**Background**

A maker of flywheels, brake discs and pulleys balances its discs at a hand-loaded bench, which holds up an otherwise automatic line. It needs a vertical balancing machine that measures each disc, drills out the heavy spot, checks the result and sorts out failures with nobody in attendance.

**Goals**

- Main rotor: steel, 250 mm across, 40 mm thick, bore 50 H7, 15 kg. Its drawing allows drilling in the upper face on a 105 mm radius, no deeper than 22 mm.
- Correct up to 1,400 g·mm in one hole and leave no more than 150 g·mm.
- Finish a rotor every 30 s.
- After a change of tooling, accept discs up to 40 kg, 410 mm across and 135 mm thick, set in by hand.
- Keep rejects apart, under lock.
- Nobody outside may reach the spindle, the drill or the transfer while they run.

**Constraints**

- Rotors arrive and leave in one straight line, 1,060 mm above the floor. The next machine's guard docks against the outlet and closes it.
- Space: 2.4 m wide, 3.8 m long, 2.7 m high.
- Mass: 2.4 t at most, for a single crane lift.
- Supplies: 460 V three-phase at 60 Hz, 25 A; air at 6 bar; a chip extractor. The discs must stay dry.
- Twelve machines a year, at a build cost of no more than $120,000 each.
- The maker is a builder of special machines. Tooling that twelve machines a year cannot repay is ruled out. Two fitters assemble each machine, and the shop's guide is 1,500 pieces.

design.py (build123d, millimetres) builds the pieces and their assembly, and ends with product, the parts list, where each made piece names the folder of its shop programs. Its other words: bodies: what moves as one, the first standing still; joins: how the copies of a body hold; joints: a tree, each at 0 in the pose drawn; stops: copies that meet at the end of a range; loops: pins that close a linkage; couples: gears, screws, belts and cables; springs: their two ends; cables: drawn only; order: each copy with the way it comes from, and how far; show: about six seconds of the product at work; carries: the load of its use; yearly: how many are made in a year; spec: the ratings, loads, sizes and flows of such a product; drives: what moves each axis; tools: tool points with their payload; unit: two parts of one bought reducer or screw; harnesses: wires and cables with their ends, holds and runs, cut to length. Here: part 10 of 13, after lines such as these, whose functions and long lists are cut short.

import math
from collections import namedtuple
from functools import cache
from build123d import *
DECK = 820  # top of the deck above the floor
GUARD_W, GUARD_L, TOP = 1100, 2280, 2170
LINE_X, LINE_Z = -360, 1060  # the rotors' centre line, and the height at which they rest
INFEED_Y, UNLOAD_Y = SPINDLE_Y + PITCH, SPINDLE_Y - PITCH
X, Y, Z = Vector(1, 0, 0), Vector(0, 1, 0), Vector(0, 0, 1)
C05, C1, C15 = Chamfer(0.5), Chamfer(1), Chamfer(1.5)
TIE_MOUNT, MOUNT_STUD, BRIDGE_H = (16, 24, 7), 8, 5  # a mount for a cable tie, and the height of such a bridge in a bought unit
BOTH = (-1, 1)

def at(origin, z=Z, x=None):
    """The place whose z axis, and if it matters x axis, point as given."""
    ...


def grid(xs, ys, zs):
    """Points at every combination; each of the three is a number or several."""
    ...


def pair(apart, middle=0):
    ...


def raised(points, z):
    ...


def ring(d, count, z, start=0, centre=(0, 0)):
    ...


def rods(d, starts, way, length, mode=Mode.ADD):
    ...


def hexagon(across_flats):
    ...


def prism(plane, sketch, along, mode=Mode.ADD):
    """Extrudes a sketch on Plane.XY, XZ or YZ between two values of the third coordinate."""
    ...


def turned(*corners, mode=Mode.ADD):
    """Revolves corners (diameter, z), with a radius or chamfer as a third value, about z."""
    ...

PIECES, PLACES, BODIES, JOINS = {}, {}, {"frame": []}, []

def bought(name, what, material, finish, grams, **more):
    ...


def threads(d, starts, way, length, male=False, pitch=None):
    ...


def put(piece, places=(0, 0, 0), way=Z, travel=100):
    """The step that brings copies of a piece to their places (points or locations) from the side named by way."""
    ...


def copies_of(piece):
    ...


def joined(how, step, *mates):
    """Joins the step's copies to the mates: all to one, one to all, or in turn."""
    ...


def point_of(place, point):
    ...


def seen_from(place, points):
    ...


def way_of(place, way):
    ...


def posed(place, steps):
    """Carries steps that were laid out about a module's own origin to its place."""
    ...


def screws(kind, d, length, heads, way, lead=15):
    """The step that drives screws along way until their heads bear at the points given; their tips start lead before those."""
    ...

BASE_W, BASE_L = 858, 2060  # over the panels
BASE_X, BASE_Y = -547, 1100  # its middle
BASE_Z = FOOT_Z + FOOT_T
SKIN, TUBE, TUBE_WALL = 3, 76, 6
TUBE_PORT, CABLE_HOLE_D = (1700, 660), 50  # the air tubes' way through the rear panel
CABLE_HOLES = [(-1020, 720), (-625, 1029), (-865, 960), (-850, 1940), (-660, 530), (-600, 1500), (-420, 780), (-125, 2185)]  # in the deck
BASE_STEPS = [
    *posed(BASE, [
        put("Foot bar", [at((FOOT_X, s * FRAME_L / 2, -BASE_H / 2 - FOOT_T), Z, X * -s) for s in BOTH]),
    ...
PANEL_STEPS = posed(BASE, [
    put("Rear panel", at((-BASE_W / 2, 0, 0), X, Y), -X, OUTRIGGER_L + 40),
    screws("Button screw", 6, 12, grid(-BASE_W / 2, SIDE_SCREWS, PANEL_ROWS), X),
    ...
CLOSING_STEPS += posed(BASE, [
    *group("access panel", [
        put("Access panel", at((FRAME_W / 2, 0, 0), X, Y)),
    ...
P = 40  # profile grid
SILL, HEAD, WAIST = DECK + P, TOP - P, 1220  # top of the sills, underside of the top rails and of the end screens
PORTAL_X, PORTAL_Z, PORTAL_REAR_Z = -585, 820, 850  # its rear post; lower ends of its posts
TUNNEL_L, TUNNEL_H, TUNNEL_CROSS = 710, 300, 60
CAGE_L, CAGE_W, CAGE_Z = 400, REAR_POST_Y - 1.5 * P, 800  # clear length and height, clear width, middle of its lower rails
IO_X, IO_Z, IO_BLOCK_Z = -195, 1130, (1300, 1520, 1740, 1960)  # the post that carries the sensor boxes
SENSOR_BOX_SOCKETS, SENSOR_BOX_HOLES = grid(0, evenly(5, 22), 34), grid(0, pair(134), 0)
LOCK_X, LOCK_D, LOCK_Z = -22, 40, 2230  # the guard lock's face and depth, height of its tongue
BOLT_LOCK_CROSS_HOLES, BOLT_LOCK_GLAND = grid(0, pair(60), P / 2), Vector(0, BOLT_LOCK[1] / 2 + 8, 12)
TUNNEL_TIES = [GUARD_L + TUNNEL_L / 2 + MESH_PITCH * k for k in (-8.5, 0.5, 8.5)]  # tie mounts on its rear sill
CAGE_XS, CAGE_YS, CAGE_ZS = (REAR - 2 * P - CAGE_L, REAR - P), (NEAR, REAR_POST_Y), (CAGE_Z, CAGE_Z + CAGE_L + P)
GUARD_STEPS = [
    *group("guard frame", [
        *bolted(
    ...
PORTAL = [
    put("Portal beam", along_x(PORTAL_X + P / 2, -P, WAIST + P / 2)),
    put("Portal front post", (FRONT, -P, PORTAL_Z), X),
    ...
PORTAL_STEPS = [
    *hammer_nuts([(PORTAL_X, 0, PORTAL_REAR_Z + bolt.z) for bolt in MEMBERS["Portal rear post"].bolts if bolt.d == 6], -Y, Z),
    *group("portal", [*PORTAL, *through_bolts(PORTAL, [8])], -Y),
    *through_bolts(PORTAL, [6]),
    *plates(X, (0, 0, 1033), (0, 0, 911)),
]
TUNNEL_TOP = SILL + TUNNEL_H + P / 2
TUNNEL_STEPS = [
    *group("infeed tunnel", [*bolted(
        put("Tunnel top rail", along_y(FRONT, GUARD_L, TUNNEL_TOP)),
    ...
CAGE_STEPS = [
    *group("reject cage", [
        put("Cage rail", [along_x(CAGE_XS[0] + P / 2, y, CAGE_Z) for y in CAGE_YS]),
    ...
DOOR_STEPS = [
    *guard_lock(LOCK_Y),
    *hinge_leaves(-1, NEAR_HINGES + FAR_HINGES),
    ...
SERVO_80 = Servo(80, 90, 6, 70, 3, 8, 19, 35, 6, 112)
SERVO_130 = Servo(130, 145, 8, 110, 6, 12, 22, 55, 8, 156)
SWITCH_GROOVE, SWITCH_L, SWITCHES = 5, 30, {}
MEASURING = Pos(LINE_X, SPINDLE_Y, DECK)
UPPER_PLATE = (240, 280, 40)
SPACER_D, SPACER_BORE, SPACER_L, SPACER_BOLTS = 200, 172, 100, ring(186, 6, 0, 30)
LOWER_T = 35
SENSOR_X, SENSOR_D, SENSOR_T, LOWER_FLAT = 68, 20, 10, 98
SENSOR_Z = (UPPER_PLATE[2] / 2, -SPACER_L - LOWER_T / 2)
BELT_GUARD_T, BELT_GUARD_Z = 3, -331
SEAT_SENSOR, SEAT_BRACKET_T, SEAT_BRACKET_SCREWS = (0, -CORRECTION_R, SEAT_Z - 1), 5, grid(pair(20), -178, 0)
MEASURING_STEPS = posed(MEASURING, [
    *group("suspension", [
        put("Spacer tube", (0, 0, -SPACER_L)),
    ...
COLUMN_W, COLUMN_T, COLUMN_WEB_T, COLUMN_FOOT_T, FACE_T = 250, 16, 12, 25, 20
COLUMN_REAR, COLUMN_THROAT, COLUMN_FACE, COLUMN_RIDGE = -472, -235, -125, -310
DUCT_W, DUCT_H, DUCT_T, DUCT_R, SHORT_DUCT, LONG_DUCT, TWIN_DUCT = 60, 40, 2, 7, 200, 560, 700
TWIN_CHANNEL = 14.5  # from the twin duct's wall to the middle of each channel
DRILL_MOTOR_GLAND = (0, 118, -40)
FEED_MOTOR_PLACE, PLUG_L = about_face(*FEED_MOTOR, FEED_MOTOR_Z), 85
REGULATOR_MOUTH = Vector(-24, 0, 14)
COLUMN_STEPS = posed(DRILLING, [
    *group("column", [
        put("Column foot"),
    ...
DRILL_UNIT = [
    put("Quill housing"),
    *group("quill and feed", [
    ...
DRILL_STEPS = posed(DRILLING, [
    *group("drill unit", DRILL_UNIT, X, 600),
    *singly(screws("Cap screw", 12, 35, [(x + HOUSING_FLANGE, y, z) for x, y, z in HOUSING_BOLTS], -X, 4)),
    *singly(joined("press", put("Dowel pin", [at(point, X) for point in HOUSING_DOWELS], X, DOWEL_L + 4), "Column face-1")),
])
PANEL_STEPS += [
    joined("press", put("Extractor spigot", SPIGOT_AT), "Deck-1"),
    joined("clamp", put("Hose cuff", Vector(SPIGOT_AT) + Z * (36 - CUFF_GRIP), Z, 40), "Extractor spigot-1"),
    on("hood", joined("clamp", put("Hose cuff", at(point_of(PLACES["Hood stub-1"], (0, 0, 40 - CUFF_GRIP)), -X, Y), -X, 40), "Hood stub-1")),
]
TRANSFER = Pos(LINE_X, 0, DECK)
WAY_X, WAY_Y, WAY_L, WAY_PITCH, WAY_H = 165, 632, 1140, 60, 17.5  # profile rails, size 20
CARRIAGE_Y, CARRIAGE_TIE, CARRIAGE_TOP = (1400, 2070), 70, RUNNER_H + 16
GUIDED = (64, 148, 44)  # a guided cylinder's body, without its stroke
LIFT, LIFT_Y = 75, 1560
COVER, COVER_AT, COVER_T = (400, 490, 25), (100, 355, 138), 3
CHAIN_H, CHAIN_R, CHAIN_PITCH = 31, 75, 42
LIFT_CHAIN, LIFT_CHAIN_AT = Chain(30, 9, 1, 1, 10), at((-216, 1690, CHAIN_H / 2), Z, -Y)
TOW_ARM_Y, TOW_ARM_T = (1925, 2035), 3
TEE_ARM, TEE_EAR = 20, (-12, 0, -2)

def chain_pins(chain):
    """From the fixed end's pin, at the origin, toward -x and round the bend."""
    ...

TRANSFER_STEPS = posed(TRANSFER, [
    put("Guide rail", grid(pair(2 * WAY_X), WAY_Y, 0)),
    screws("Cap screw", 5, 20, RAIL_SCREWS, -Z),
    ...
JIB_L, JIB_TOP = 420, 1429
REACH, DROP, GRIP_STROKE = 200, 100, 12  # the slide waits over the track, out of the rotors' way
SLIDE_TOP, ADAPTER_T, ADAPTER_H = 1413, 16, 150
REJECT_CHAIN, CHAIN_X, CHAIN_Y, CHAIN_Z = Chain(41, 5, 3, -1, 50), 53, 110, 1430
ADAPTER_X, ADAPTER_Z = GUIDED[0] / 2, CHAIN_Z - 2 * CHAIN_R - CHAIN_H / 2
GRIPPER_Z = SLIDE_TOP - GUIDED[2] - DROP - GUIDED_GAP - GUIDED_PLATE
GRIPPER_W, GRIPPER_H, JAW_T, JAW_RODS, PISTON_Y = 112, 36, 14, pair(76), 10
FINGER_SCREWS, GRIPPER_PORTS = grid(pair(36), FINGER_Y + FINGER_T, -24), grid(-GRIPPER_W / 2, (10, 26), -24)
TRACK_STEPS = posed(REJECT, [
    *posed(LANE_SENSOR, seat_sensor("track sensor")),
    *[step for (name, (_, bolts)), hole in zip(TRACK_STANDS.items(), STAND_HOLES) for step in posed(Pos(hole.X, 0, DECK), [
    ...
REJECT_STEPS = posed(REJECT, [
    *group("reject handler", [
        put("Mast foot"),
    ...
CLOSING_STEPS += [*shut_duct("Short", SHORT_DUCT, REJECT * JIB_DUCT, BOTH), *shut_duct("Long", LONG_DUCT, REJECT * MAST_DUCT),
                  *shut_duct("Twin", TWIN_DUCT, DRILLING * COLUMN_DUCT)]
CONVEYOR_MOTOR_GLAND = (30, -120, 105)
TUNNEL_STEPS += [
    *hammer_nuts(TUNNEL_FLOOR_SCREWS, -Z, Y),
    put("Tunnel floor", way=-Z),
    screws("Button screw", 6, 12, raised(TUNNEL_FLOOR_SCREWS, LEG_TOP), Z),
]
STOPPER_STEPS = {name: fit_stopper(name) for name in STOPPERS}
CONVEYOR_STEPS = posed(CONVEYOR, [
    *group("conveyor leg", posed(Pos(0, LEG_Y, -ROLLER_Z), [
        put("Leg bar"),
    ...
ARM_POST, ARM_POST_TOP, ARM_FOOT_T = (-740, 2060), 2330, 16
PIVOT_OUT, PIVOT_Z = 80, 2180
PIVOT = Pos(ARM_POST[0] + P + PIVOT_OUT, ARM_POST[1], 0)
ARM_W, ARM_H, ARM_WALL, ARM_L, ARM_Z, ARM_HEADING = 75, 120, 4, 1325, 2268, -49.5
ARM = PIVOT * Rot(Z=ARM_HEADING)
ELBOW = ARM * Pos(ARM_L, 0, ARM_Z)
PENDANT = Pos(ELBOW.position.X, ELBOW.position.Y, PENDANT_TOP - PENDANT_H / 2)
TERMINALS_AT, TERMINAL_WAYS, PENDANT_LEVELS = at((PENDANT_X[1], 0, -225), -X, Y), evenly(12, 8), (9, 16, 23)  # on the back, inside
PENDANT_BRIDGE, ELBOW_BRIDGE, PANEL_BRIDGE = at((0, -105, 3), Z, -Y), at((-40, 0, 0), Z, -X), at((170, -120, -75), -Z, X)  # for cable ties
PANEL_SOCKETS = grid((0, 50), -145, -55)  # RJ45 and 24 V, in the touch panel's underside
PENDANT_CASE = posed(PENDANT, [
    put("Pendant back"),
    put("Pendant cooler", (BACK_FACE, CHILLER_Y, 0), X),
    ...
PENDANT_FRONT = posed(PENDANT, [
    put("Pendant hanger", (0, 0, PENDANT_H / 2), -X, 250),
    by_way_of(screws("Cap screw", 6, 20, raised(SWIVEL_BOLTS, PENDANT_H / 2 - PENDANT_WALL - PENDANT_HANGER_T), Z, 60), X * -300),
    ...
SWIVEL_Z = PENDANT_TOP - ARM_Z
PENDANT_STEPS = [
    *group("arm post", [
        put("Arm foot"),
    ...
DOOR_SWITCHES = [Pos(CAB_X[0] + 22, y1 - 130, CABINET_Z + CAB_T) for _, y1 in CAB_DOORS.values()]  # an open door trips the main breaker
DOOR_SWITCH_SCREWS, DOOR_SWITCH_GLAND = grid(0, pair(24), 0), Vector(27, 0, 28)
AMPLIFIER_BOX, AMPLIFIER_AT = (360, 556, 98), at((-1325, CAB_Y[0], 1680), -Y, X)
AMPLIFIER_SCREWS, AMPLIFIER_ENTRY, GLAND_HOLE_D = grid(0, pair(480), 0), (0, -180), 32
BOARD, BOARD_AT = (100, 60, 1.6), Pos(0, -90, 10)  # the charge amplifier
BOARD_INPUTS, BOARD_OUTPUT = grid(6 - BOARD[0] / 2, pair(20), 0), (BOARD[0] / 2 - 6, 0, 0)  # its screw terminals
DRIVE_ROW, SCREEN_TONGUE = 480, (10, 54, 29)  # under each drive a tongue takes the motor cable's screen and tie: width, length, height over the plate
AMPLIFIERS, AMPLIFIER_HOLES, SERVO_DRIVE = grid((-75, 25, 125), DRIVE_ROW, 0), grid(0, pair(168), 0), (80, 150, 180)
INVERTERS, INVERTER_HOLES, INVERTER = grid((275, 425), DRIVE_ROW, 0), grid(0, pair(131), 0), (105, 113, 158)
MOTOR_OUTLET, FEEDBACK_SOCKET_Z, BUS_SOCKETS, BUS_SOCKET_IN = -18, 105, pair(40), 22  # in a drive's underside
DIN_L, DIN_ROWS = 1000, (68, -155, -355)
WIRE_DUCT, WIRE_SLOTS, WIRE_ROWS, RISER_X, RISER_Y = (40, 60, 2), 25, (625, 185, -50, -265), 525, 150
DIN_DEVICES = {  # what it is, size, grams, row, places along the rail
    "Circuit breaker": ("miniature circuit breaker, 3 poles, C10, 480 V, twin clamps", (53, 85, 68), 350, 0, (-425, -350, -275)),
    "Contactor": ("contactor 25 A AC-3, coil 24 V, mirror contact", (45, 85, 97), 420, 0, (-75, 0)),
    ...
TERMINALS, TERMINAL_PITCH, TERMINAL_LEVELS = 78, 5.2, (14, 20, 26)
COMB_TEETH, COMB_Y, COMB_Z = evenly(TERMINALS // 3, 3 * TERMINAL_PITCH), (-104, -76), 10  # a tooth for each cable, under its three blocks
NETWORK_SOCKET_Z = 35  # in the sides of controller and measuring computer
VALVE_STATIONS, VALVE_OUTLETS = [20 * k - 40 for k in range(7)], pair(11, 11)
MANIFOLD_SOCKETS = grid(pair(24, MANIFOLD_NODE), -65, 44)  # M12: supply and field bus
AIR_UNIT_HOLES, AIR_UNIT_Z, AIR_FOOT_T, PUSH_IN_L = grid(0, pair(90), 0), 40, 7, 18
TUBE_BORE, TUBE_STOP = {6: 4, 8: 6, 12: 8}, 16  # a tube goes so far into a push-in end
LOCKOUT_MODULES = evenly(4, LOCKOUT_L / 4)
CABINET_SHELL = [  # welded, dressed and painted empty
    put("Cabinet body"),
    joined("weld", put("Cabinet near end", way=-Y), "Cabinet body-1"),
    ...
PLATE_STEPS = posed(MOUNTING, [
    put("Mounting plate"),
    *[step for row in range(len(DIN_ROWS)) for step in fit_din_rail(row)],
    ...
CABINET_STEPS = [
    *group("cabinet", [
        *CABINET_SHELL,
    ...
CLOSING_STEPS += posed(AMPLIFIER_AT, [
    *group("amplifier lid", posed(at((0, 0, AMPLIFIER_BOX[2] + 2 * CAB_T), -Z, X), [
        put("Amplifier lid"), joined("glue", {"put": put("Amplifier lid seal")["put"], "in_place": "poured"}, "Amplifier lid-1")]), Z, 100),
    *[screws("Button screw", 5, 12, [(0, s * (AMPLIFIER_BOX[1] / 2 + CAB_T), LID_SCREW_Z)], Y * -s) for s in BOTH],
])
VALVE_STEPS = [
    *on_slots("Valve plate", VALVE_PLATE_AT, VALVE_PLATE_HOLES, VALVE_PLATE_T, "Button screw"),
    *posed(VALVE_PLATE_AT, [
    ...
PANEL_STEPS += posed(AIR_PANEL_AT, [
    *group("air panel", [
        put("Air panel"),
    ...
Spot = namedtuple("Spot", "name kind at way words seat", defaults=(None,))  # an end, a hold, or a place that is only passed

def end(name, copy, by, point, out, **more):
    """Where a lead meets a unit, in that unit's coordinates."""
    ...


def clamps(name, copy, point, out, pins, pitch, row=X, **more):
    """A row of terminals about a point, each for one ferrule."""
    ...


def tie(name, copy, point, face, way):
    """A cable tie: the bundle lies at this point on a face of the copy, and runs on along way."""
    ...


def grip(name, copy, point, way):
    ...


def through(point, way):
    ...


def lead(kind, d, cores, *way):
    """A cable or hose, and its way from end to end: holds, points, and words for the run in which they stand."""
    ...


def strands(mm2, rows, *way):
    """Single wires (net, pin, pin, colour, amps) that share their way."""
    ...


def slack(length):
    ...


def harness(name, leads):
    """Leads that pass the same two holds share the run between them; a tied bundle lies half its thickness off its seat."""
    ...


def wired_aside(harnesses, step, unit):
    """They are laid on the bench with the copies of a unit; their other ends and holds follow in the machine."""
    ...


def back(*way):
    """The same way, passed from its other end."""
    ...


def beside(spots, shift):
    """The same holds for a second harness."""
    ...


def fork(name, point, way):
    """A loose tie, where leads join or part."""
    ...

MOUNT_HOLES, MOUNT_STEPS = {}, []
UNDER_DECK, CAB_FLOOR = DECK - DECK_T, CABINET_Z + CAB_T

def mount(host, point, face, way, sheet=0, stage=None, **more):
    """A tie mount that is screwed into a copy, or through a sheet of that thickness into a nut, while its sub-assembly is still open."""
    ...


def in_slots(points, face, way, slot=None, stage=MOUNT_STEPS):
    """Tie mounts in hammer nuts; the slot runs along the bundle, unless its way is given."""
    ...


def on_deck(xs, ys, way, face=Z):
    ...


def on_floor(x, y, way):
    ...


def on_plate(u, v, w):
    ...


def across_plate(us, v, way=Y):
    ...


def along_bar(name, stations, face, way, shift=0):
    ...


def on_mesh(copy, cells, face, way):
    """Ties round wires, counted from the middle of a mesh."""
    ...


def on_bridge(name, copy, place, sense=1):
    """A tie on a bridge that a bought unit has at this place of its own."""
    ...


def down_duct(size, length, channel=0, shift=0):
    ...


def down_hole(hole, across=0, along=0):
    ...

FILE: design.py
bought("Tie mount", "cable tie mount 16 x 24 with stud M6", "PA6", "black plastic", 3, threads=threads(6, [(0, 0, 0)], -Z, MOUNT_STUD, True))


# ---------------------------------------------------------------- from the cabinet's entry to drives and terminals

LANE_PITCH = 18
LANES = {  # diameter, column and row of each cable in the entry seals; the holes that the base's seal doesn't need are plugged
    "sensor box 1": (8, -1, 3), "sensor box 2": (8, 0, 3), "sensor box 3": (8, 1, 3), "sensor box 4": (8, 2, 3),
    "feed motor": (12, -2, 2), "spindle motor": (12, -1, 2), "drill motor": (11, 0, 2), "conveyor motor": (11, 3, 2),
    "transfer motor": (12, -3, 1), "feed feedback": (9, -2, 1), "spindle feedback": (9, -1, 1), "pendant network": (7, 0, 1), "guard lock": (6, 1, 1),
    "bolt lock 3": (6, 2, 1), "manifold bus": (6.5, 3, 1),
    "transfer feedback": (9, -3, 0), "sensor box 5": (8, -2, 0), "sensor box 6": (8, -1, 0), "sensor box 7": (8, 0, 0), "bolt lock 1": (6, 1, 0),
    "bolt lock 2": (6, 2, 0), "sensor box 8": (8, 3, 0),
    "nest": (8, -3, -1), "encoder": (7, -2, -1), "pendant supply": (9.5, 1, -1), "pendant buttons": (7.5, 2, -1), "infeed stop": (5, 3, -1),
    "bolt lock 4": (6, -3, -2), "force 1": (2, -2, -2), "force 2": (2, -1, -2), "frame earth": (6.2, 2, -2), "manifold supply": (5.5, 3, -2),
    "cage stop": (5, -2, -3), "air pressure": (5, 1, -3), "dump valve": (5, 2, -3),
}
DRIVES = [(copy, size) for unit, size in (("Servo drive", SERVO_DRIVE), ("Inverter", INVERTER)) for copy in copies_of(unit)]
AXES = ("transfer", "feed", "spindle", "drill", "conveyor")  # in the order of the drives
RISING = (850, 1090, 1330)  # ties on the cabinet's upright bars
MOTOR_ROW, FEEDBACK_ROW, BUS_ROW = 254, 222, 296  # on the mounting plate, under the drives
MOTOR_MOUNTS, FEEDBACK_MOUNTS = across_plate((370, 220), MOTOR_ROW), across_plate((310, 160), FEEDBACK_ROW)
TERMINAL_PLACES = {}


def in_seal(lane, seal=2):
    (_, column, row), copy = LANES[lane], f"Entry seal-{seal}"
    return grip(f"{lane} seal {seal}", copy, point_of(PLACES[copy], (LANE_PITCH * column, LANE_PITCH * row, -6)), -X)


def from_base(lane):
    first = in_seal(lane, 1)
    return [through(first.at + X * 40, -X), first, in_seal(lane)]


def from_gap(lane, way):
    """Along the gap between base and cabinet, and round into the entry."""
    seal, radius = in_seal(lane), 30 + 4 * LANES[lane][0]
    return [through(seal.at + X * (radius + 12) - way * radius, way), seal]


def over_riser(row):
    return through(on_plate(RISER_X + 10, row, 92), (1, 8, 0))


def to_terminals(name, kind, d, cores, *way):
    """A cable that ends on three blocks of the terminal row, tied to its tooth of the comb, which takes any screen. A core is (net, pin, colour, amps)."""
    tooth, row, nets = COMB_TEETH[-1 - len(TERMINAL_PLACES)], PLACES["Terminal row-1"], [core[0].split(">")[-1] for core in cores]
    pins = TERMINAL_PLACES[name] = {net: Vector(tooth + TERMINAL_PITCH * (k % 3 - 1), -DIN_DEVICES["Terminal row"][1][1] / 2, TERMINAL_LEVELS[k // 3])
                                    for k, net in enumerate(nets)}
    comb = tie(name + " comb", "Terminal row-1", point_of(row, (tooth, sum(COMB_Y) / 2, COMB_Z)), -X, Z)
    blocks_ = end("X1 " + name, "Terminal row-1", "ferrule", sum(pins.values(), Vector()) / len(pins), -Y, row=X, pins=pins)
    return lead(kind, d, [[net, pin, label, colour, amps] for (net, pin, colour, amps), label in zip(cores, nets)], *way, comb, blocks_)


def signal(lane, kind, cores, *way):
    """A cable from the machine to the terminal row; its way ends in the cabinet's entry."""
    (d, column, _), seal = LANES[lane], way[-1].at
    return to_terminals(lane, kind, d, cores, *way, through((seal.X - 85 + 9 * column, seal.Y + 75 - 9 * column, seal.Z), Y))


def motor_cable(axis, *way):
    """Its screen is clamped on the tongue under its drive. The servos' plugs: 1 U, 2 V, 6 W, 3 earth, 4 and 5 brake."""
    copy, (_, h, _) = DRIVES[AXES.index(axis)]
    servo, (_, length, top), d = "Servo" in copy, SCREEN_TONGUE, LANES[axis + " motor"][0]
    amps = {"spindle": 4.7, "drill": 3.1, "conveyor": 0.6}.get(axis, 2.4)
    cores = [(f"{axis} {phase}", pin if servo else phase, phase, colour, amps) for phase, pin, colour in zip("UVW", "126", ("brown", "black", "grey"))]
    cores += [("PE", "3" if servo else "PE", "PE", "green-yellow", 0)]
    cores += [(net, pin, net, colour + " 0.75 mm2", 0.5) for net, pin, colour in (("BRAKE+", "4", "red"), ("BRAKE-", "5", "white")) if axis == "feed"]
    tongue = tie(axis + " screen", copy, point_of(PLACES[copy], (MOTOR_OUTLET, 10 - h / 2 - length, top)), -X, Z)
    return lead(f"{len(cores)}x1.5 screened {'orange' if servo else 'black'} 600 V cable", d, cores, *way, slack(5), tongue,
                clamps(axis + " drive", copy, (MOTOR_OUTLET, -h / 2, top + d / 2), -Y, [core[2] for core in cores], 6))


def feedback_cable(axis, *way):
    """Hiperface in four twisted pairs; the screen lies on both shells."""
    copy, (_, h, _) = DRIVES[AXES.index(axis)]
    cores = [(f"{axis} {net}", a, b, colour, 0.1) for net, a, b, colour in (
        ("COS", "3", "1", "pink"), ("REFCOS", "4", "9", "black"), ("SIN", "5", "2", "white"), ("REFSIN", "6", "10", "brown"),
        ("DATA-", "7", "12", "green"), ("DATA+", "8", "4", "grey"), ("GND", "11", "8", "blue"), ("9V", "12", "15", "red"))]
    return lead("8x0.25 screened twisted pair green cable", LANES[axis + " feedback"][0], cores, *way,
                end(axis + " drive feedback", copy, "D-sub 15", (0, -h / 2, FEEDBACK_SOCKET_Z), -Y, row=X, keyed="each under its own drive, marked"))


def servo_plugs(axis, copy, servo):
    return [end(f"{axis} {name}", copy, by, (x, servo.square / 2 + 22, 42 - servo.length), Y)
            for name, by, x in zip(("motor", "encoder"), ("M23 6", "M17 12"), pair(28))]


def network_socket(unit, side, y):
    return end(f"{unit} {side} {y}".lower(), unit + "-1", "RJ45", (side * DIN_DEVICES[unit][1][0] / 2, y, NETWORK_SOCKET_Z), X * side, row=Y, keyed="marked")


def bus_socket(k, side):
    copy, (_, h, depth) = DRIVES[k]
    return end(f"T{k + 1} bus {('out', 'in')[side]}", copy, "RJ45", (BUS_SOCKETS[side], -h / 2, depth - BUS_SOCKET_IN), -Y, row=X, keyed="marked")


# ---------------------------------------------------------------- sensors and their boxes; all is PNP on M12: 1 +24 V, 3 0 V, 4 signal

DECK_BOXES = [at((x, y, UNDER_DECK), -Z, across) for x, y, across in ((-770, 480, X), (-625, 725, X), (-620, 1830, X), (-480, 2165, Y))]
DECK_BOX_SCREWS = [point for place in DECK_BOXES for point in seen_from(place, SENSOR_BOX_HOLES)]
BOX_SIGNALS = {  # in the order of the sockets, after the trunk's
    1: ("rotor ready", "next machine ready"), 2: ("reach in", "reach out"), 3: ("track",), 4: (),
    5: ("drop up", "drop down", "jaws shut"), 6: ("hood down", "hood up", "arbor", "unload end"), 7: ("infeed", "stopper", "lift down", "lift up"),
    8: ("arbor pressure", "infeed end", "queue", "queue stopper"),
}
SENSORS = dict(zip(("arbor", "unload end", "infeed end", "nest", "track", "infeed", "queue"), copies_of("Part sensor")))
CONNECTOR_L, CONNECTOR_AF = 45, 16
LINE_CONNECTORS = [at((-800, 12, BASE_Z + CONNECTOR_AF / 2), -X, Y), at((-120, -22, PORTAL_Z - 3 + CONNECTOR_AF / 2), X, Y)]


def make_line_connector():
    """Moulded onto a lead to the next machine, which enters at z = 0."""
    with BuildPart() as connector:
        turned((0, 0), (11, 0), (14, 10), (14, CONNECTOR_L - 8), (12, CONNECTOR_L - 8), (12, CONNECTOR_L, C05), (8.2, CONNECTOR_L), (8.2, CONNECTOR_L - 8),
               (0, CONNECTOR_L - 8))
        for zs in ((10, 26), (29, CONNECTOR_L - 8)):
            prism(Plane.XY, hexagon(CONNECTOR_AF), zs)
        rods(1, ring(5, 4, CONNECTOR_L - 8, 45), Z, 7)  # M12 male
    return connector.part


def fit_deck_boxes(places, travel):
    return [step for place in places for step in posed(place, [
        put("Sensor box", travel=travel), screws("Button screw", 6, 16, raised(SENSOR_BOX_HOLES, 6), -Z, travel - 5)])]


def box_socket(box, k, name, by):
    """The trunk's socket is the first; in box 1 it is the top one."""
    return end(name, f"Sensor box-{box}", by, SENSOR_BOX_SOCKETS[k - (box == 1)], Z, keyed="numbered sleeve")


def sensor_cores(net):
    return [("24V SENSORS", "1", "brown", 0.02), ("0V", "3", "blue", 0.02), (net, "4", "black", 0.01)]


def sensor_lead(net, *way, kind="3x0.25 grey cable", d=4):
    box = next(box for box, nets in BOX_SIGNALS.items() if net in nets)
    return lead(kind, d, [(net, pin, pin, colour, amps) for net, pin, colour, amps in sensor_cores(net)], *way,
                box_socket(box, BOX_SIGNALS[box].index(net) + 1, net + " plug", "M12 4"))


def part_sensor(name, *way, **more):
    return sensor_lead(name, end(name + " sensor", SENSORS[name], "lead", (0, 0, -45), -Z), *way, **more)


def cylinder_switch(net, copy, side, *way):
    """The lead leaves toward the cylinder's middle, and rises out of the groove."""
    rise = through(point_of(PLACES[copy], (-14, 0, side * (SWITCH_L / 2 + 20))), way_of(PLACES[copy], (-2, 0, side)))
    return sensor_lead(net, end(net + " switch", copy, "lead", (0, 0, side * SWITCH_L / 2), Z * side), rise, *way, kind="3x0.14 yellow robot cable", d=3)


def end_switches(cylinder, nets, *way):
    return [cylinder_switch(net, copy, -side, *way) for net, copy, side in zip(nets, SWITCHES[cylinder], BOTH)]


def trunk(box, *way):
    nets = [*BOX_SIGNALS[box], *[f"SPARE {box}{k}" for k in range(4)]]
    cores = [(net, str(pin), colour, 0.01) for pin, (net, colour) in enumerate(zip(nets, ("white", "green", "yellow", "grey")), 1)]
    return signal(f"sensor box {box}", "7x0.5 yellow cable", [*cores, ("24V SENSORS", "5", "brown", 0.1), ("0V", "7", "blue", 0.1), ("PE", "8", "green-yellow", 0)],
                  box_socket(box, 0, f"sensor box {box}", "M12 8"), *way)


def near_screen():
    """The yellow trunks run down and along the near screen and the rear wall; the track's sensor and the leads to the next machine end in their boxes."""
    down = [fork(f"under box {box}", (-330, 66, IO_BLOCK_Z[box - 1] - drop), -Z) for box, drop in ((3, 130), (2, 125))]
    along = on_mesh("Screen mesh-1", grid((2.5, -3.5, -9.5, -15.5), 0, -14), Y, -X)
    rear = [*along, through((-1025, 75, 1324), (-1, 1, 0)), *on_mesh("Rear mesh-1", grid(0, 1.5, -15), X, Y), through((-1044, 385, 1352), (0, 2, 1)),
            through((-1042, 530, 1460), Y), *in_slots(grid(P - GUARD_W, 623, (1330, 1040)), X, -Z), fork("trunks", (*CABLE_HOLES[0], UNDER_DECK - 15), -Z)]
    trunks = [trunk(box, slack(12), *down[max(0, 3 - box):], *rear, in_seal(f"sensor box {box}")) for box in (4, 3, 2, 1)]
    track = part_sensor("track", through((-525, 300, 975), (-2, -3, 0)), (-670, 85, 958), *on_mesh("Low mesh-1", grid(5.5, 0, (0.5, 3.5)), Y, Z),
                        through((-693, 48, 1220), Z), (-691, 44, 1275), *back(*down, *along[:2]), (-335, 80, 1660), kind="3x0.25 yellow cable")
    portal = [*in_slots(grid(PORTAL_X, 2 * P, (960, 1130)), Y, Z), *in_slots([(-450, P, WAIST + P / 2)], Y, X)]  # over the portal, out of the rotors' way
    ways = ([(-745, 10, 160), (-680, 10, 255), (-585, 10, 415), (-563, 10, 535), (-584, -10, 724), (-572, -20, 790), (-556, -24, 842),
             through((-556, 15, 869), Y), (-558, 70, 880)],
            [(-276, -20, 848), (-350, -18, 864), (-400, 20, 872), (-470, 66, 880), (-550, 92, 890)])
    line = [sensor_lead(net, end(net, f"Line connector-{k}", "mould", (0, 0, 0), -Z), *way, *portal, kind=kind, d=d)
            for k, (net, way, kind, d) in enumerate(zip(BOX_SIGNALS[1], ways, ("3x0.75 yellow cable", "3x0.5 yellow cable"), (8, 6)), 1)]
    return [harness("Near screen", [*trunks, track]), harness("Next machine", line)]


def deck_sensors():
    """The arbor's and the unload end's sensors, and the trunks of the three boxes in the base."""
    bracket = tie("sensor bracket", "Seat sensor bracket-1", point_of(MEASURING, (0, -UPPER_PLATE[1] / 2 - 10 - SEAT_BRACKET_T / 2, 75)), -Y, -Z)
    hole, box = fork("deck hole", (*CABLE_HOLES[6], DECK - 5), -Z), fork("sensors", (-530, 700, 670), -X)
    sensors = [part_sensor("arbor", (-378, 958, 982), through((-388, 930, 965), (0, -2, -1)), bracket,
                           *on_deck(-385, 860, Vector(-1, -2, 0).normalized()), slack(8), hole, box),
               part_sensor("unload end", (-370, 655, 845), *on_deck(CABLE_HOLES[6][0], 715, Y), slack(7), hole, box)]
    trunks = [trunk(5, *from_base("sensor box 5")), trunk(6, *from_base("sensor box 6")),
              trunk(7, (-690, 1840, 675), *along_bar("feedback", (1690, 1450, 1200, 1000), -Z, -Y, -6), *from_base("sensor box 7"))]
    return [harness("Deck sensors", sensors), *[harness(f"Sensor box {box}", [line]) for box, line in enumerate(trunks, 5)]]


def measuring_chain():
    """Low-noise coaxial leads run down the suspension's slots, and are taped to its fixed ring so that they can't shake."""
    board = {ref: Spot("amplifier " + ref, "ends", point_of(AMPLIFIER_AT * BOARD_AT, Vector(point) + Z * 6), way_of(AMPLIFIER_AT, X * side),
                       {"board": "Amplifier board-1", "ref": ref}) for ref, point, side in zip(("J3", "J2", "J1"), (*BOARD_INPUTS, BOARD_OUTPUT), (-1, -1, 1))}

    def into_box(side):
        return [*along_bar("data", RISING, -Y, Z, 5 * side), through(point_of(AMPLIFIER_AT, (AMPLIFIER_ENTRY[0] + 4 * side, AMPLIFIER_ENTRY[1], 0)), -Y)]

    x, low = SENSOR_X + SENSOR_T / 2, -SPACER_L - LOWER_T
    taped = Spot("tape", "holds", point_of(MEASURING, (45, -78, low)), Vector(-1, -1, 0).normalized(), {"by": "tape", "on": "Lower suspension plate-1"}, -Z)
    made_up = []
    for k, (s, z, ref) in enumerate(zip(BOTH, SENSOR_Z, ("J2", "J3")), 1):
        sensor = Spot(f"force sensor {k}", "ends", point_of(MEASURING, (x, s * SENSOR_D / 2, z)), Y * s, {"on": f"Force sensor-{k}", "by": "lead"})
        slot = [through(point, -Z) for point in seen_from(MEASURING, grid(x - 2, s * 27, sorted({z - 17, low - 2}, reverse=True)))]
        way = [*slot, point_of(MEASURING, (x - 4, -45, low - 20)), *beside([taped], X * 2 * s), (-400, 960, 675), through((-660, 960, 665), -X),
               *along_bar("feedback", (790,), -Z, -Y, 2 * s), (-790, 730, 660), *from_base(f"force {k}"), *into_box(-1),
               point_of(AMPLIFIER_AT, (-70, -150, 30))]
        made_up.append(harness(f"Force sensor {k}", [lead("low-noise blue coax", 2, [(f"IN{k}", "1", "1", "white", 0), ("GND", "2", "2", "black", 0)],
                                                          sensor, *way, board[ref])]))
    output = [("+24V>24V MEASURE", "1", "brown", 0.05), ("GND>0V", "2", "blue", 0.05), ("OUT2", "3", "white", 0.01), ("OUT1", "4", "black", 0.01)]
    pulses = [(net, net, colour, 0.02) for net, colour in zip(("24V MEASURE", "0V", "A+", "A-", "B+", "B-", "Z+", "Z-"),
                                                              ("brown", "white", "green", "yellow", "grey", "pink", "blue", "red"))]
    guard = mount("Spindle belt guard-1", point_of(MEASURING, (20, -100, BELT_GUARD_Z)), -Z, -X)
    return [*made_up,
            harness("Amplifier", [to_terminals("amplifier", "4x0.34 screened grey cable", 5, output, board["J1"], point_of(AMPLIFIER_AT, (110, -135, 30)),
                                               point_of(AMPLIFIER_AT, (50, -180, 45)), *back(*into_box(1)), through((-1300, 800, 700), Y))]),
            harness("Encoder", [signal("encoder", "8x0.25 screened twisted pair grey cable", pulses, end("encoder", "Encoder case-1", "lead", (45, 0, -32), X),
                                       slack(15), guard, (-500, 965, 478), (-760, 800, 540), *from_base("encoder"))])]


bought("Line connector", "moulded connector M12 x 1, male, 4 poles, 24 V 4 A", "TPU", "#d8d09a plastic", 18)
TRANSFER_STEPS += fit_deck_boxes(DECK_BOXES[:3], 150)  # before the base is clad
MOUNT_STEPS += fit_deck_boxes(DECK_BOXES[3:], 20)
LINE_STEPS = [joined("rests", put("Line connector", LINE_CONNECTORS[0], Z, 30), "Foot bar-1"),
              joined("rests", put("Line connector", LINE_CONNECTORS[1], -X, 250), "Outfeed bracket-1")]


# ---------------------------------------------------------------- motor cables

LOOP = [(-440, -20, 932), (-410, -100, 885), (-500, -100, 783), (-717, -45, 650), (-935, 25, 580), (-1002, 90, 568)]  # hangs across the base's near end
TUNNEL_SILL = in_slots(grid(PORTAL_X - P / 2, TUNNEL_TIES[::-1], DECK + P / 2), -X, -Y)
GAP_TIES = (1980, 1680, 1380, 1100)  # on the bars between base and cabinet


def transfer_cables():
    """The orange, the green and the grey cable leave by the portal together."""
    power, feedback = servo_plugs("transfer", "Transfer motor case-1", SERVO_80)
    nest = end("nest sensor", SENSORS["nest"], "M12 4", (0, 0, -45), -Z, exit=-X, after=SENSORS["nest"])
    under_cover = fork("under cover", (-340, 412, 868), -X)
    loop = [mount("Cover frame-1", (-460, 160, 941), -X, -Y, COVER_T), *LOOP, mount("Rear panel-1", (BASE_X - BASE_W / 2, 260, 565), -X, Y, SKIN),
            fork("loop", (-1040, 540, 580), Y)]
    motor_bar, feedback_bar = (along_bar(bar, RISING, -Y, Z) for bar in ("power", "encoders"))
    return harness("Transfer", [
        motor_cable("transfer", power, under_cover, (-465, 330, 885), *loop, *from_gap("transfer motor", Y), (-1245, 706, 690), slack(4),
                    *motor_bar, (-1238, 725, 1430), over_riser(MOTOR_ROW - 12), *beside(MOTOR_MOUNTS, Z * -12), *across_plate([30], MOTOR_ROW - 4)),
        feedback_cable("transfer", feedback, under_cover, *loop, *from_gap("transfer feedback", Y), *feedback_bar, (-1285, 720, 1400),
                       over_riser(FEEDBACK_ROW - 9), *beside(FEEDBACK_MOUNTS, Z * -9)),
        signal("nest", "3x0.75 grey cable", sensor_cores("nest"), nest, (-490, 285, 978), *loop, *from_gap("nest", Y))])


def motor_cables():
    """Power and feedback keep to their own channels, bars and rows."""
    feed = [end("feed " + name, copy, by, (0, PLUG_L, 14), Y, on="Feed motor case-1", drawn=copy)
            for name, by, copy in zip(("motor", "encoder"), ("M23 6", "M23 12"), copies_of("Angled plug"))]
    spindle = servo_plugs("spindle", "Spindle motor case-1", SERVO_130)
    power = [*along_bar("power", RISING, Y, Z), over_riser(MOTOR_ROW + 5), *beside(MOTOR_MOUNTS, Z * 5)]
    encoders = [*along_bar("encoders", RISING, Y, Z), over_riser(FEEDBACK_ROW + 4), *beside(FEEDBACK_MOUNTS, Z * 4)]
    back_x = LINE_X + COLUMN_REAR + COLUMN_T - COLUMN_WEB_T / 2
    column = [mount("Column back-1", (back_x, y, z), -X, -Z) for y, z in ((1250, 1540), (1180, 1300), (1110, 1060))]
    return [
        harness("Motors", [
            motor_cable("feed", feed[0], through((-395, 985, 1852), -X), (-485, 990, 1740), (-600, 1025, 1615), through((-640, 1044, 1515), -Z),
                        *down_duct("Twin", TWIN_DUCT, TWIN_CHANNEL), down_hole(1, -10, 6), *from_base("feed motor"), *power),
            motor_cable("spindle", spindle[0], through((-460, 1650, 620), -X), *along_bar("motor", (1450, 1230, 1010), -Z, -Y), *from_base("spindle motor"), *power),
            motor_cable("drill", end("drill motor", "Drill motor case-1", "screw", DRILL_MOTOR_GLAND, Z, pitch=3), (-660, 1310, 1990), (-825, 1275, 1680), *column,
                        down_hole(2), (-855, 870, 660), *from_base("drill motor"), *power[:-1]),
            motor_cable("conveyor", end("conveyor motor", "Conveyor motor case-1", "screw", CONVEYOR_MOTOR_GLAND, X, pitch=3), (-620, 3020, 840),
                        *beside(TUNNEL_SILL, Z * -4), (-650, 2290, 790), *on_deck((-780, -900), 2220, -X, -Z), (-1015, 2180, 680), slack(15),
                        *along_bar("rear motor", GAP_TIES, Z, -Y), *from_gap("conveyor motor", -Y), *power[:-3], over_riser(MOTOR_ROW + 25))]),
        harness("Feedback", [
            feedback_cable("feed", feed[1], through((-400, 975, 1832), -X), (-478, 978, 1722), (-575, 1025, 1610), through((-617, 1045, 1515), -Z),
                           *down_duct("Twin", TWIN_DUCT, -TWIN_CHANNEL, 7), down_hole(1, 4, 12), *from_base("feed feedback"), *encoders),
            feedback_cable("spindle", spindle[1], through((-480, 1640, 575), -X), (-720, 1540, 620), *along_bar("feedback", (1350, 1100), -Z, -Y, 5),
                           *from_base("spindle feedback"), *encoders[:-1])])]


# ---------------------------------------------------------------- locks, stop buttons and air units

def two_channels(name):
    """Two opening contacts, each on its own test pulse."""
    return [(net, pin, colour, 0.01) for net, pin, colour in (
        ("TEST1", "11", "green"), (name.upper() + " CH1", "12", "yellow"), ("TEST2", "21", "grey"), (name.upper() + " CH2", "22", "pink"))]


def lock_cable(name, copy, gland, *way):
    return signal(name, "6x0.34 grey cable", [("UNLOCK", "E1", "brown", 0.3), ("0V", "E2", "white", 0.3), *two_channels(name)],
                  end(name, copy, "lead", gland, Y), *way)


def stop_cable(name, copy, *way):
    return signal(name, "4x0.34 grey cable", two_channels(name), end(name, copy, "lead", (39, 0, 22), X), *way)


def door_locks():
    """The guard lock's cable follows the top rails and the arm's post; those of the bolt locks lie behind the locks and along the sills."""
    loop = [through(point_of(PLACES["Guard lock-1"], (-30, y, LOCK_D / 2 - depth)), way) for y, depth, way in ((146, 27, -X), (110, 54, -Z))]
    rails = [*in_slots(grid(-P, list(range(800, 2100, 245)), HEAD + P / 2), -X, Y), *in_slots(grid((-220, -560), GUARD_L - P, HEAD + P / 2), -Y, -X),
             (-770, 2160, 2080), *in_slots(grid(ARM_POST[0] - P, ARM_POST[1] + P / 2, (1900, 1480, 1060)), -X, -Z)]
    sills = [fork("sill", (-52, 1430, 834), Y), *in_slots([(-P, 1630, DECK + P / 2)], -X, Y),  # out of the channel between sill and screw cover
             *grid(-68, (1680, 1850), 834), *in_slots(grid(-P, (1940, 2140), DECK + P / 2), -X, Y),
             *in_slots(grid((-190, -480, -770), GUARD_L - P, DECK + P / 2), -Y, -X, stage=GUARD_STEPS), *on_deck(-860, 2080, -Y), (-859, 1990, 856)]
    base = [fork("locks", down_hole(3, -9, 9).at, -Z), *along_bar("control", (1780, 1500, 1250, 1000), -Z, -Y, -8)]
    return harness("Door locks", [
        lock_cable("guard lock", "Guard lock-1", (-30, 111, LOCK_D / 2), *loop, (-90, 650, 2190), *rails, *base, *from_base("guard lock")),
        *[lock_cable(f"bolt lock {k}", f"Bolt lock case-{k}", BOLT_LOCK_GLAND, *bend, *sills[first:], *base, *from_base(f"bolt lock {k}"))
          for k, first, bend in ((1, 0, [through(point, Y) for point in grid(-65, (1198, 1350), 831)]), (2, 0, []), (3, 4, []))]])

def cage_cables():
    under = [*in_slots([(CAGE_XS[0], 400, CAGE_Z - P / 2)], -Z, Y), *in_slots(grid((-1440, -1200), CAGE_YS[1], CAGE_Z - P / 2), -Z, X)]
    over = [*in_slots([(CAGE_XS[0], 450, CAGE_ZS[1] + P / 2)], Z, Y), *in_slots(grid((-1440, -1220), CAGE_YS[1], CAGE_ZS[1] + P / 2), Z, X)]
    post = [through((-1114, 660, 1210), -Z), *in_slots([(P / 2 - GUARD_W, CAGE_YS[1] + P / 2, 1040)], Y, -Z, stage=GUARD_STEPS), through((-1114, 660, 840), -Z)]
    return [harness("Cage lock", [lock_cable("bolt lock 4", "Bolt lock case-4", BOLT_LOCK_GLAND, (-1588, 290, 772), *under, (-1090, 625, 700),
                                             *from_gap("bolt lock 4", Y))]),
            harness("Cage stop", [stop_cable("cage stop", "Stop station-2", (-1595, 340, 1268), *over, *post, (-1085, 660, 620), *from_gap("cage stop", Y))])]


def far_end():
    """The infeed's stop button, the fourth box under the deck, the valve manifold and the air lockout unit."""
    overhang = on_deck((-760, -920), 2165, -X, -Z)
    gap = [(-1030, 2150, 660), *along_bar("rear control", GAP_TIES, Z, -Y)]
    down = [*in_slots([(-690, GUARD_L, WAIST - P / 2)], Y, -Z, X), *in_slots([(-690, GUARD_L, DECK + P / 2)], Y, -Z, X), (-695, 2230, 745), *overhang, *gap]
    node = [end(name, "Valve manifold-1", "M12 4", socket, -Y, keyed=code) for name, code, socket in zip(("manifold supply", "manifold bus"), ("A-coded", "D-coded"),
                                                                                                  MANIFOLD_SOCKETS)]
    dump, pressure = (end(name, "Air lockout unit-1", "M12 4", (x, 80, AIR_UNIT_Z), Y, keyed="numbered sleeve")
                      for name, x in zip(("dump valve", "air pressure"), LOCKOUT_MODULES[1:3]))
    tunnel = [*in_slots(grid((-300, -480), GUARD_L + TUNNEL_L - P, TUNNEL_TOP), Y, -X), (-545, 2995, 1150),
              *in_slots([(PORTAL_X, GUARD_L + TUNNEL_L, 1020)], Y, -Z), (-618, 2990, 890), *beside(TUNNEL_SILL, Z * 7), (-622, 2280, 790), (-660, 2190, 770)]
    supply = [("24V SENSORS", "1", "brown", 0.1), ("24V VALVES", "2", "white", 0.6), ("0V", "3", "blue", 0.7)]
    return harness("Far end", [
        stop_cable("infeed stop", "Stop station-1", *tunnel, *overhang, *gap, *from_gap("infeed stop", -Y)),
        trunk(8, through((-590, 2165, 675), -X), *overhang, *gap, *from_gap("sensor box 8", -Y)),
        signal("manifold supply", "3x0.5 grey cable", supply, node[0], *down, *from_gap("manifold supply", -Y)),
        lead("Cat6 green cable", LANES["manifold bus"][0], None, node[1], *down, *from_gap("manifold bus", -Y), *along_bar("data", RISING, Y, Z, -5),
             over_riser(BUS_ROW), *across_plate((340, 170), BUS_ROW), bus_socket(0, 0)),
        signal("dump valve", "2x0.5 yellow cable", [("DUMP", "4", "black", 0.2), ("0V", "3", "blue", 0.2)], dump, *overhang, *gap, *from_gap("dump valve", -Y)),
        signal("air pressure", "3x0.34 yellow cable", sensor_cores("air pressure"), pressure, *overhang, *gap, *from_gap("air pressure", -Y))])


def door_switches():
    cores = [("24V TRIP", "11", "brown", 0), ("TRIP", "12", "black", 0)]
    ways = ([on_floor(-1400, DOOR_SWITCHES[0].position.Y, X)], [on_floor(-1420, DOOR_SWITCHES[1].position.Y, X), on_floor(-1260, 1680, -Y)])
    return [harness(f"Door switch {k}", [to_terminals(f"door switch {k}", "2x0.75 grey cable", 6, cores,
                                                      end("switch", f"Door interlock switch-{k}", "lead", DOOR_SWITCH_GLAND, X), *way)])
            for k, way in enumerate(ways, 1)]


# ---------------------------------------------------------------- the pendant's wiring

PENDANT_NETS = ("24V PENDANT", "0V", "PE", "TEST1", "PENDANT STOP CH1", "TEST2", "PENDANT STOP CH2", "start", "halt", "reset", "24V SENSORS", "common")


def pendant_terminals(name, nets, level):
    """The last two ways are bridged."""
    pins = {net: Vector(TERMINAL_WAYS[PENDANT_NETS.index(net)], -14, PENDANT_LEVELS[level]) for net in nets}
    return end(name, "Pendant terminals-1", "ferrule", sum(pins.values(), Vector()) / len(pins), -Y, row=X, pins=pins)


def pendant_wiring():
    """Three torsion cables lie on the axes of both joints: 0.9 m take the swivel's twist, 0.7 m the wall joint's."""
    case, elbow = on_bridge("pendant", "Pendant terminals-1", PENDANT_BRIDGE), on_bridge("elbow", "Arm elbow-1", ELBOW_BRIDGE)
    post = in_slots(grid(ARM_POST[0] + P / 2, ARM_POST[1] - P, (1480, 1080)), -Y, -Z)
    arm = [case, *[through(point, Z) for point in seen_from(ELBOW, grid(0, 0, (SWIVEL_Z - 40, -200)))], through(point_of(ELBOW, (18, 0, -45)), Z), elbow,
           *[through(point, way_of(ARM, -X)) for point in seen_from(ARM, grid((ARM_L - 400, 400), 0, ARM_Z - 45) + [(70, 0, ARM_Z)])],
           *[through(point, -Z) for point in seen_from(PIVOT, grid(0, 0, (PIVOT_Z + 10, PIVOT_Z - 200)))], (-680, 2005, 1660), *post, down_hole(3, 8, 3),
           *along_bar("control", (1750, 1470, 1220, 1030), -Z, -Y, 8)]
    supply = [(net, net, colour, amps) for net, colour, amps in zip(PENDANT_NETS, ("brown", "blue", "green-yellow"), (6.2, 6.2, 0))]
    buttons = [(net, net, colour, 0.02) for net, colour in zip(PENDANT_NETS[3:], ("green", "yellow", "grey", "pink", "white", "blue", "red", "brown"))]
    cables = harness("Pendant arm", [
        signal("pendant supply", "3x2.5 grey robot cable", supply, pendant_terminals("X2 supply", PENDANT_NETS[:3], 0), slack(2),
               *arm, *from_base("pendant supply")),
        signal("pendant buttons", "8x0.34 grey robot cable", buttons, pendant_terminals("X2 buttons", PENDANT_NETS[3:11], 0), *arm, *from_base("pendant buttons")),
        lead("Cat6 green robot cable", LANES["pendant network"][0], None, end("panel network", "Touch panel-1", "RJ45", PANEL_SOCKETS[0], -Y, row=X),
             through(point_of(PENDANT, (-40, 30, -225)), X), *arm, *from_base("pendant network"), *along_bar("data", RISING[:1], Y, Z, 5),
             over_riser(DIN_ROWS[1] - 32), *across_plate([380], DIN_ROWS[1] - 32), network_socket("Measuring computer", 1, -28))])

    def wires(mm2, pins, amps, *way):
        colours = {"0V": "white-blue", "PE": "green-yellow"}
        return strands(mm2, [(net, net, pin, colours.get(net, "blue"), amps * (net != "PE")) for net, pin in pins.items()], *way)

    def contacts(copy, pins):
        return end(copy.lower(), copy, "ferrule", (0, 0, -47), -Z, pins=dict(zip(pins, ring(12, len(pins), -47, 45))))

    loom = [fork("loom", point_of(PENDANT, (15, 10, -150)), (-2, -1, 0)), {"cover": "spiral", "slack": 60}, on_bridge("panel", "Touch panel-1", PANEL_BRIDGE)]
    commons = [end(f"X2 common {k + 1}", "Pendant terminals-1", "ferrule", (TERMINAL_WAYS[-1], -14, level), -Y) for k, level in enumerate(PENDANT_LEVELS)]
    front = [wires(0.5, dict(zip(PENDANT_NETS[3:7], ("11", "12", "21", "22"))), 0.01, pendant_terminals("X2 stop", PENDANT_NETS[3:7], 2), *loom,
                   contacts("Stop button-1", ("11", "12", "21", "22")))]
    for net, common, copy in zip(PENDANT_NETS[7:10], commons, copies_of("Push button")):
        button = contacts(copy, ("13", "14"))
        front += [wires(0.5, {net: "14"}, 0.01, pendant_terminals("X2 signals", PENDANT_NETS[7:10], 2), *loom, button),
                  strands(0.5, [("24V SENSORS", "1", "13", "blue", 0.01)], common, *loom, button)]
    panel = wires(1.5, dict(zip(PENDANT_NETS, "123")), 2, pendant_terminals("X2 panel", PENDANT_NETS[:3], 2), {"cover": "sleeve", "slack": 30},
                  *seen_from(PENDANT, [(10, -36, -165), (-60, 0, -200)]), end("panel supply", "Touch panel-1", "pluggable 5.08 3", PANEL_SOCKETS[1], -Y, row=X))
    cooler = wires(1.5, dict(zip(PENDANT_NETS, "12")), 4.2, pendant_terminals("X2 cooler", PENDANT_NETS[:2], 1), {"cover": "sleeve"},
                   point_of(PENDANT, (40, -120, -130)), end("cooler", "Pendant cooler-1", "lead", (0, 35, -120), -X))
    inside = [harness("Pendant " + name, leads) for name, leads in (("buttons", front), ("panel", [panel]), ("cooler", [cooler]))]
    # Arm and pendant are wired before the front goes on; the cables' tails are drawn through the wall joint as the arm is hung.
    return wired_aside([cables, *inside], "Pendant hanger-1", BODIES["pendant"] + BODIES["pendant arm"])



VALVES = ("reach", "drop", "gripper", "lift", "hood", "unclamp", "queue stopper")  # unclamp is the double 3/2 valve: its second outlet works the stopper
AIR_BAR = along_bar("air", (690, 950, 1230, 1510), -Z, Y)
TUBES_IN_BASE = fork("tubes", (-830, *TUBE_PORT), -X)
TUBES_RISING = [*in_slots([(-880, GUARD_L, DECK + P / 2)], Y, Z, X), *in_slots([(-800, GUARD_L, WAIST - P / 2)], Y, Z, X)]
TUBES_OUT = [TUBES_IN_BASE, through((BASE_X - BASE_W / 2, *TUBE_PORT), -X), through((-1055, 1790, 690), (0, 2, 1)), *on_deck(-1050, (2010, 2130), Y, -Z),
             (-990, 2260, 745), *TUBES_RISING]


def fitting(name, copy, point, out):
    return end(name, copy, "fitting", point, out)


def tube(d, colour, *way):
    return lead(f"{colour} PU hose {d}x{TUBE_BORE[d]}", d, None, *way)


def valve_port(valve, port):
    return fitting(f"{valve} valve {2 * port + 2}", "Valve manifold-1", (VALVE_STATIONS[VALVES.index(valve)], -69, VALVE_OUTLETS[port]), -Y)


def to_valve(valve, port):
    """From the last tie in a bow, clear of the valve plate."""
    mouth = valve_port(valve, port)
    return [(mouth.at + TUBES_RISING[-1].at) / 2 + Y * 22, mouth]


def cylinder_port(copy, stroke, port):
    return fitting(f"{copy} port {port + 1}".lower(), copy, (0, GUIDED[1] / 2 + 12, (14, GUIDED[2] + stroke - 14)[port]), Y)


def in_chain(chain, moving, fixed, place):
    """The chain's length, and what lies between its ends and the two ties."""
    first, *_, last = seen_from(place, chain_pins(chain))
    length = CHAIN_PITCH * (chain.fixed + chain.moving) + math.pi * CHAIN_R + abs((fixed.at - first).dot(fixed.way)) + abs((moving.at - last).dot(moving.way))
    return [moving, {"chain": True, "length": round(length)}, fixed]


def reject_lines():
    """From the gripper in a loop to the drop cylinder, with its tubes through the drag chain, and with the reach cylinder's through the ducts."""
    side, floor = LINE_X - GUIDED[0] / 2, UNLOAD_Y + CHAIN_Y
    gripper = mount("Gripper case-1", (LINE_X - GRIPPER_W / 2, 250, GRIPPER_Z - 22), -X, -Y)
    slide = [mount("Drop cylinder case-1", (side, 297, 1350), -X, Y), (-420, 385, 1350),
             mount("Drop cylinder case-1", (-375, UNLOAD_Y + GUIDED[1] / 2, 1350), Y, X, moves=(X * -100, Y * -350))]
    towed = mount("Tow plate-1", (-376, floor, ADAPTER_Z), Z, -X)
    chain = in_chain(REJECT_CHAIN, towed, mount("Chain ledge-1", (-215, floor, CHAIN_Z - CHAIN_H / 2), Z, X), PLACES["Drag chain-1"])
    mast = [mount("Jib-1", (-235, 530, JIB_TOP), Z, -X), *down_duct("Short", SHORT_DUCT), (-525, 530, 1459), through((-590, 530, 1474), -X),
            through((-643, 530, 1425), -Z), *down_duct("Long", LONG_DUCT), fork("under mast", (*CABLE_HOLES[4], UNDER_DECK - 10), -Z)]
    inward = [slack(8), *chain, (-165, 485, 1446), *mast]
    over_reach = mount("Reach cylinder case-1", (-130, 297, SLIDE_TOP), Z, Y)
    leads = [cylinder_switch("jaws shut", "Cylinder switch-9", -1, gripper, through((-420, 118, 1285), Z), *slide, *inward),
             *end_switches("Drop cylinder", ("drop up", "drop down"), slide[-1], *inward)]
    for port in range(2):
        leads += [tube(8, "white", cylinder_port("Reach cylinder case-1", REACH, port), slack(30), over_reach, through((-130, 440, 1442), Y),
                       *mast, *AIR_BAR, *TUBES_OUT, *to_valve("reach", port)),
                  tube(8, "white", cylinder_port("Drop cylinder case-1", DROP, port), slack(45), *slide, *inward, *AIR_BAR, *TUBES_OUT, *to_valve("drop", port)),
                  tube(6, "white", fitting(f"gripper port {port + 1}", "Gripper case-1", Vector(GRIPPER_PORTS[port]) - X * 10, -X), slack(16),
                       gripper, *slide, *inward, *AIR_BAR, *TUBES_OUT, *to_valve("gripper", port))]
    return leads


def reach_switches():
    top = mount("Reach cylinder case-1", (-175, 297, SLIDE_TOP), Z, -Y)
    return harness("Reach switches", end_switches("Reach cylinder", BOX_SIGNALS[2], top, fork("reach", (-330, 170, 1500), (-1, -2, 0))))


def hood_lines():
    """They share the signal channel of the column's duct."""
    duct_ = [fork("hood", (-530, 1030, 1590), -X), through((-605, 1040, 1520), -Z), *down_duct("Twin", TWIN_DUCT, -TWIN_CHANNEL, -5),
             fork("under column", down_hole(1, 9, -4).at - Z * 25, -Z)]
    mouths = fitting("hood up", "Hood cylinder case-1", (-38.5, 0, 13), -X), fitting("hood down", "Port regulator-1", REGULATOR_MOUTH, -X)
    rising = fork("hood cylinder", (-470, 1040, 1520), Z)
    to_box = [*duct_, (-618, 950, 700), fork("hood switches", (-625, 820, 675), -Y)]
    return [*[tube(6, "black", mouth, *[rising][port:], *duct_, *AIR_BAR[2:], *TUBES_OUT, *to_valve("hood", port)) for port, mouth in enumerate(mouths)],
            *[cylinder_switch(net, copy, -side, *[rising][side > 0:], *to_box) for net, copy, side in zip(BOX_SIGNALS[6], SWITCHES["Hood cylinder"], BOTH)]]


def tee_port(port, arm):
    return fitting(f"tee {port + 1} " + ("supply" if arm == X else "rear" if arm == Y else "front"), f"Air tee-{port + 1}", arm * TEE_ARM, arm)


def on_tow_arm(k, way):
    copy = f"Tow arm-{k}"
    return mount(copy, point_of(PLACES[copy], (LIFT_CHAIN_AT.position.X, TOW_ARM_Y[0] + 13, 2 * CHAIN_R)), Z, way, TOW_ARM_T)


def lift_lines():
    """From the carriage through its drag chain, which is tied at both ends and lies on the deck."""
    x, place = LINE_X + LIFT_CHAIN_AT.position.X, TRANSFER * LIFT_CHAIN_AT
    chain = [*in_chain(LIFT_CHAIN, on_tow_arm(1, Y), *on_deck(x, 1600, -Y), place), (-590, 1535, 845),
             fork("under chain", (*CABLE_HOLES[5], UNDER_DECK - 10), -Z)]
    cylinder = mount("Lift cylinder case-1", (LINE_X - WAY_X - GUIDED[0] / 2, 1621, 925), -X, Y)
    return [*[tube(6, "white", tee_port(port, X), slack(3 * port), *chain, (-660, 1620, 660), *TUBES_OUT, *to_valve("lift", port)) for port in range(2)],
            *end_switches("Lift cylinder", ("lift down", "lift up"), cylinder, *chain, fork("lift switches", (-615, 1700, 675), Y))]


def lift_tubes():
    """Each tee feeds both cylinders; the tubes cross on the carriage's tie, and pass outside the lift guides to the flow controls' swivelling elbows."""
    def elbow(side, port, rise):
        copy, out = f"Lift cylinder case-{1 + (side > 0)}", Vector(side, 0, rise).normalized()
        return fitting(f"lift port {port + 1}", copy, Vector(0, GUIDED[1] / 2 + 7, (14, GUIDED[2] + LIFT - 14)[port]) + out * 7, out)

    across = [*[mount("Carriage-1", (x, 2012, DECK + CARRIAGE_TOP), Z, X) for x in pair(150, LINE_X)], (-165, 1965, 945), on_tow_arm(2, -Y)]
    rear = [tube(6, "white", tee_port(port, Y), through((-570, 1710, z), -Y), elbow(-1, port, 0)) for port, z in enumerate((878, 962))]
    front = [tube(6, "white", tee_port(port, -Y), hop, *across, through((-149, 1715, z), (0, -3, port - 1)), elbow(1, port, 2 - 2 * port))
             for port, (hop, z) in enumerate((((-503, 1910, 884), 968), ((-503, 1960, 880), 980)))]
    return [harness("Front lift cylinder", front), *[harness(f"Rear lift cylinder {port}", [line]) for port, line in enumerate(rear, 1)]]
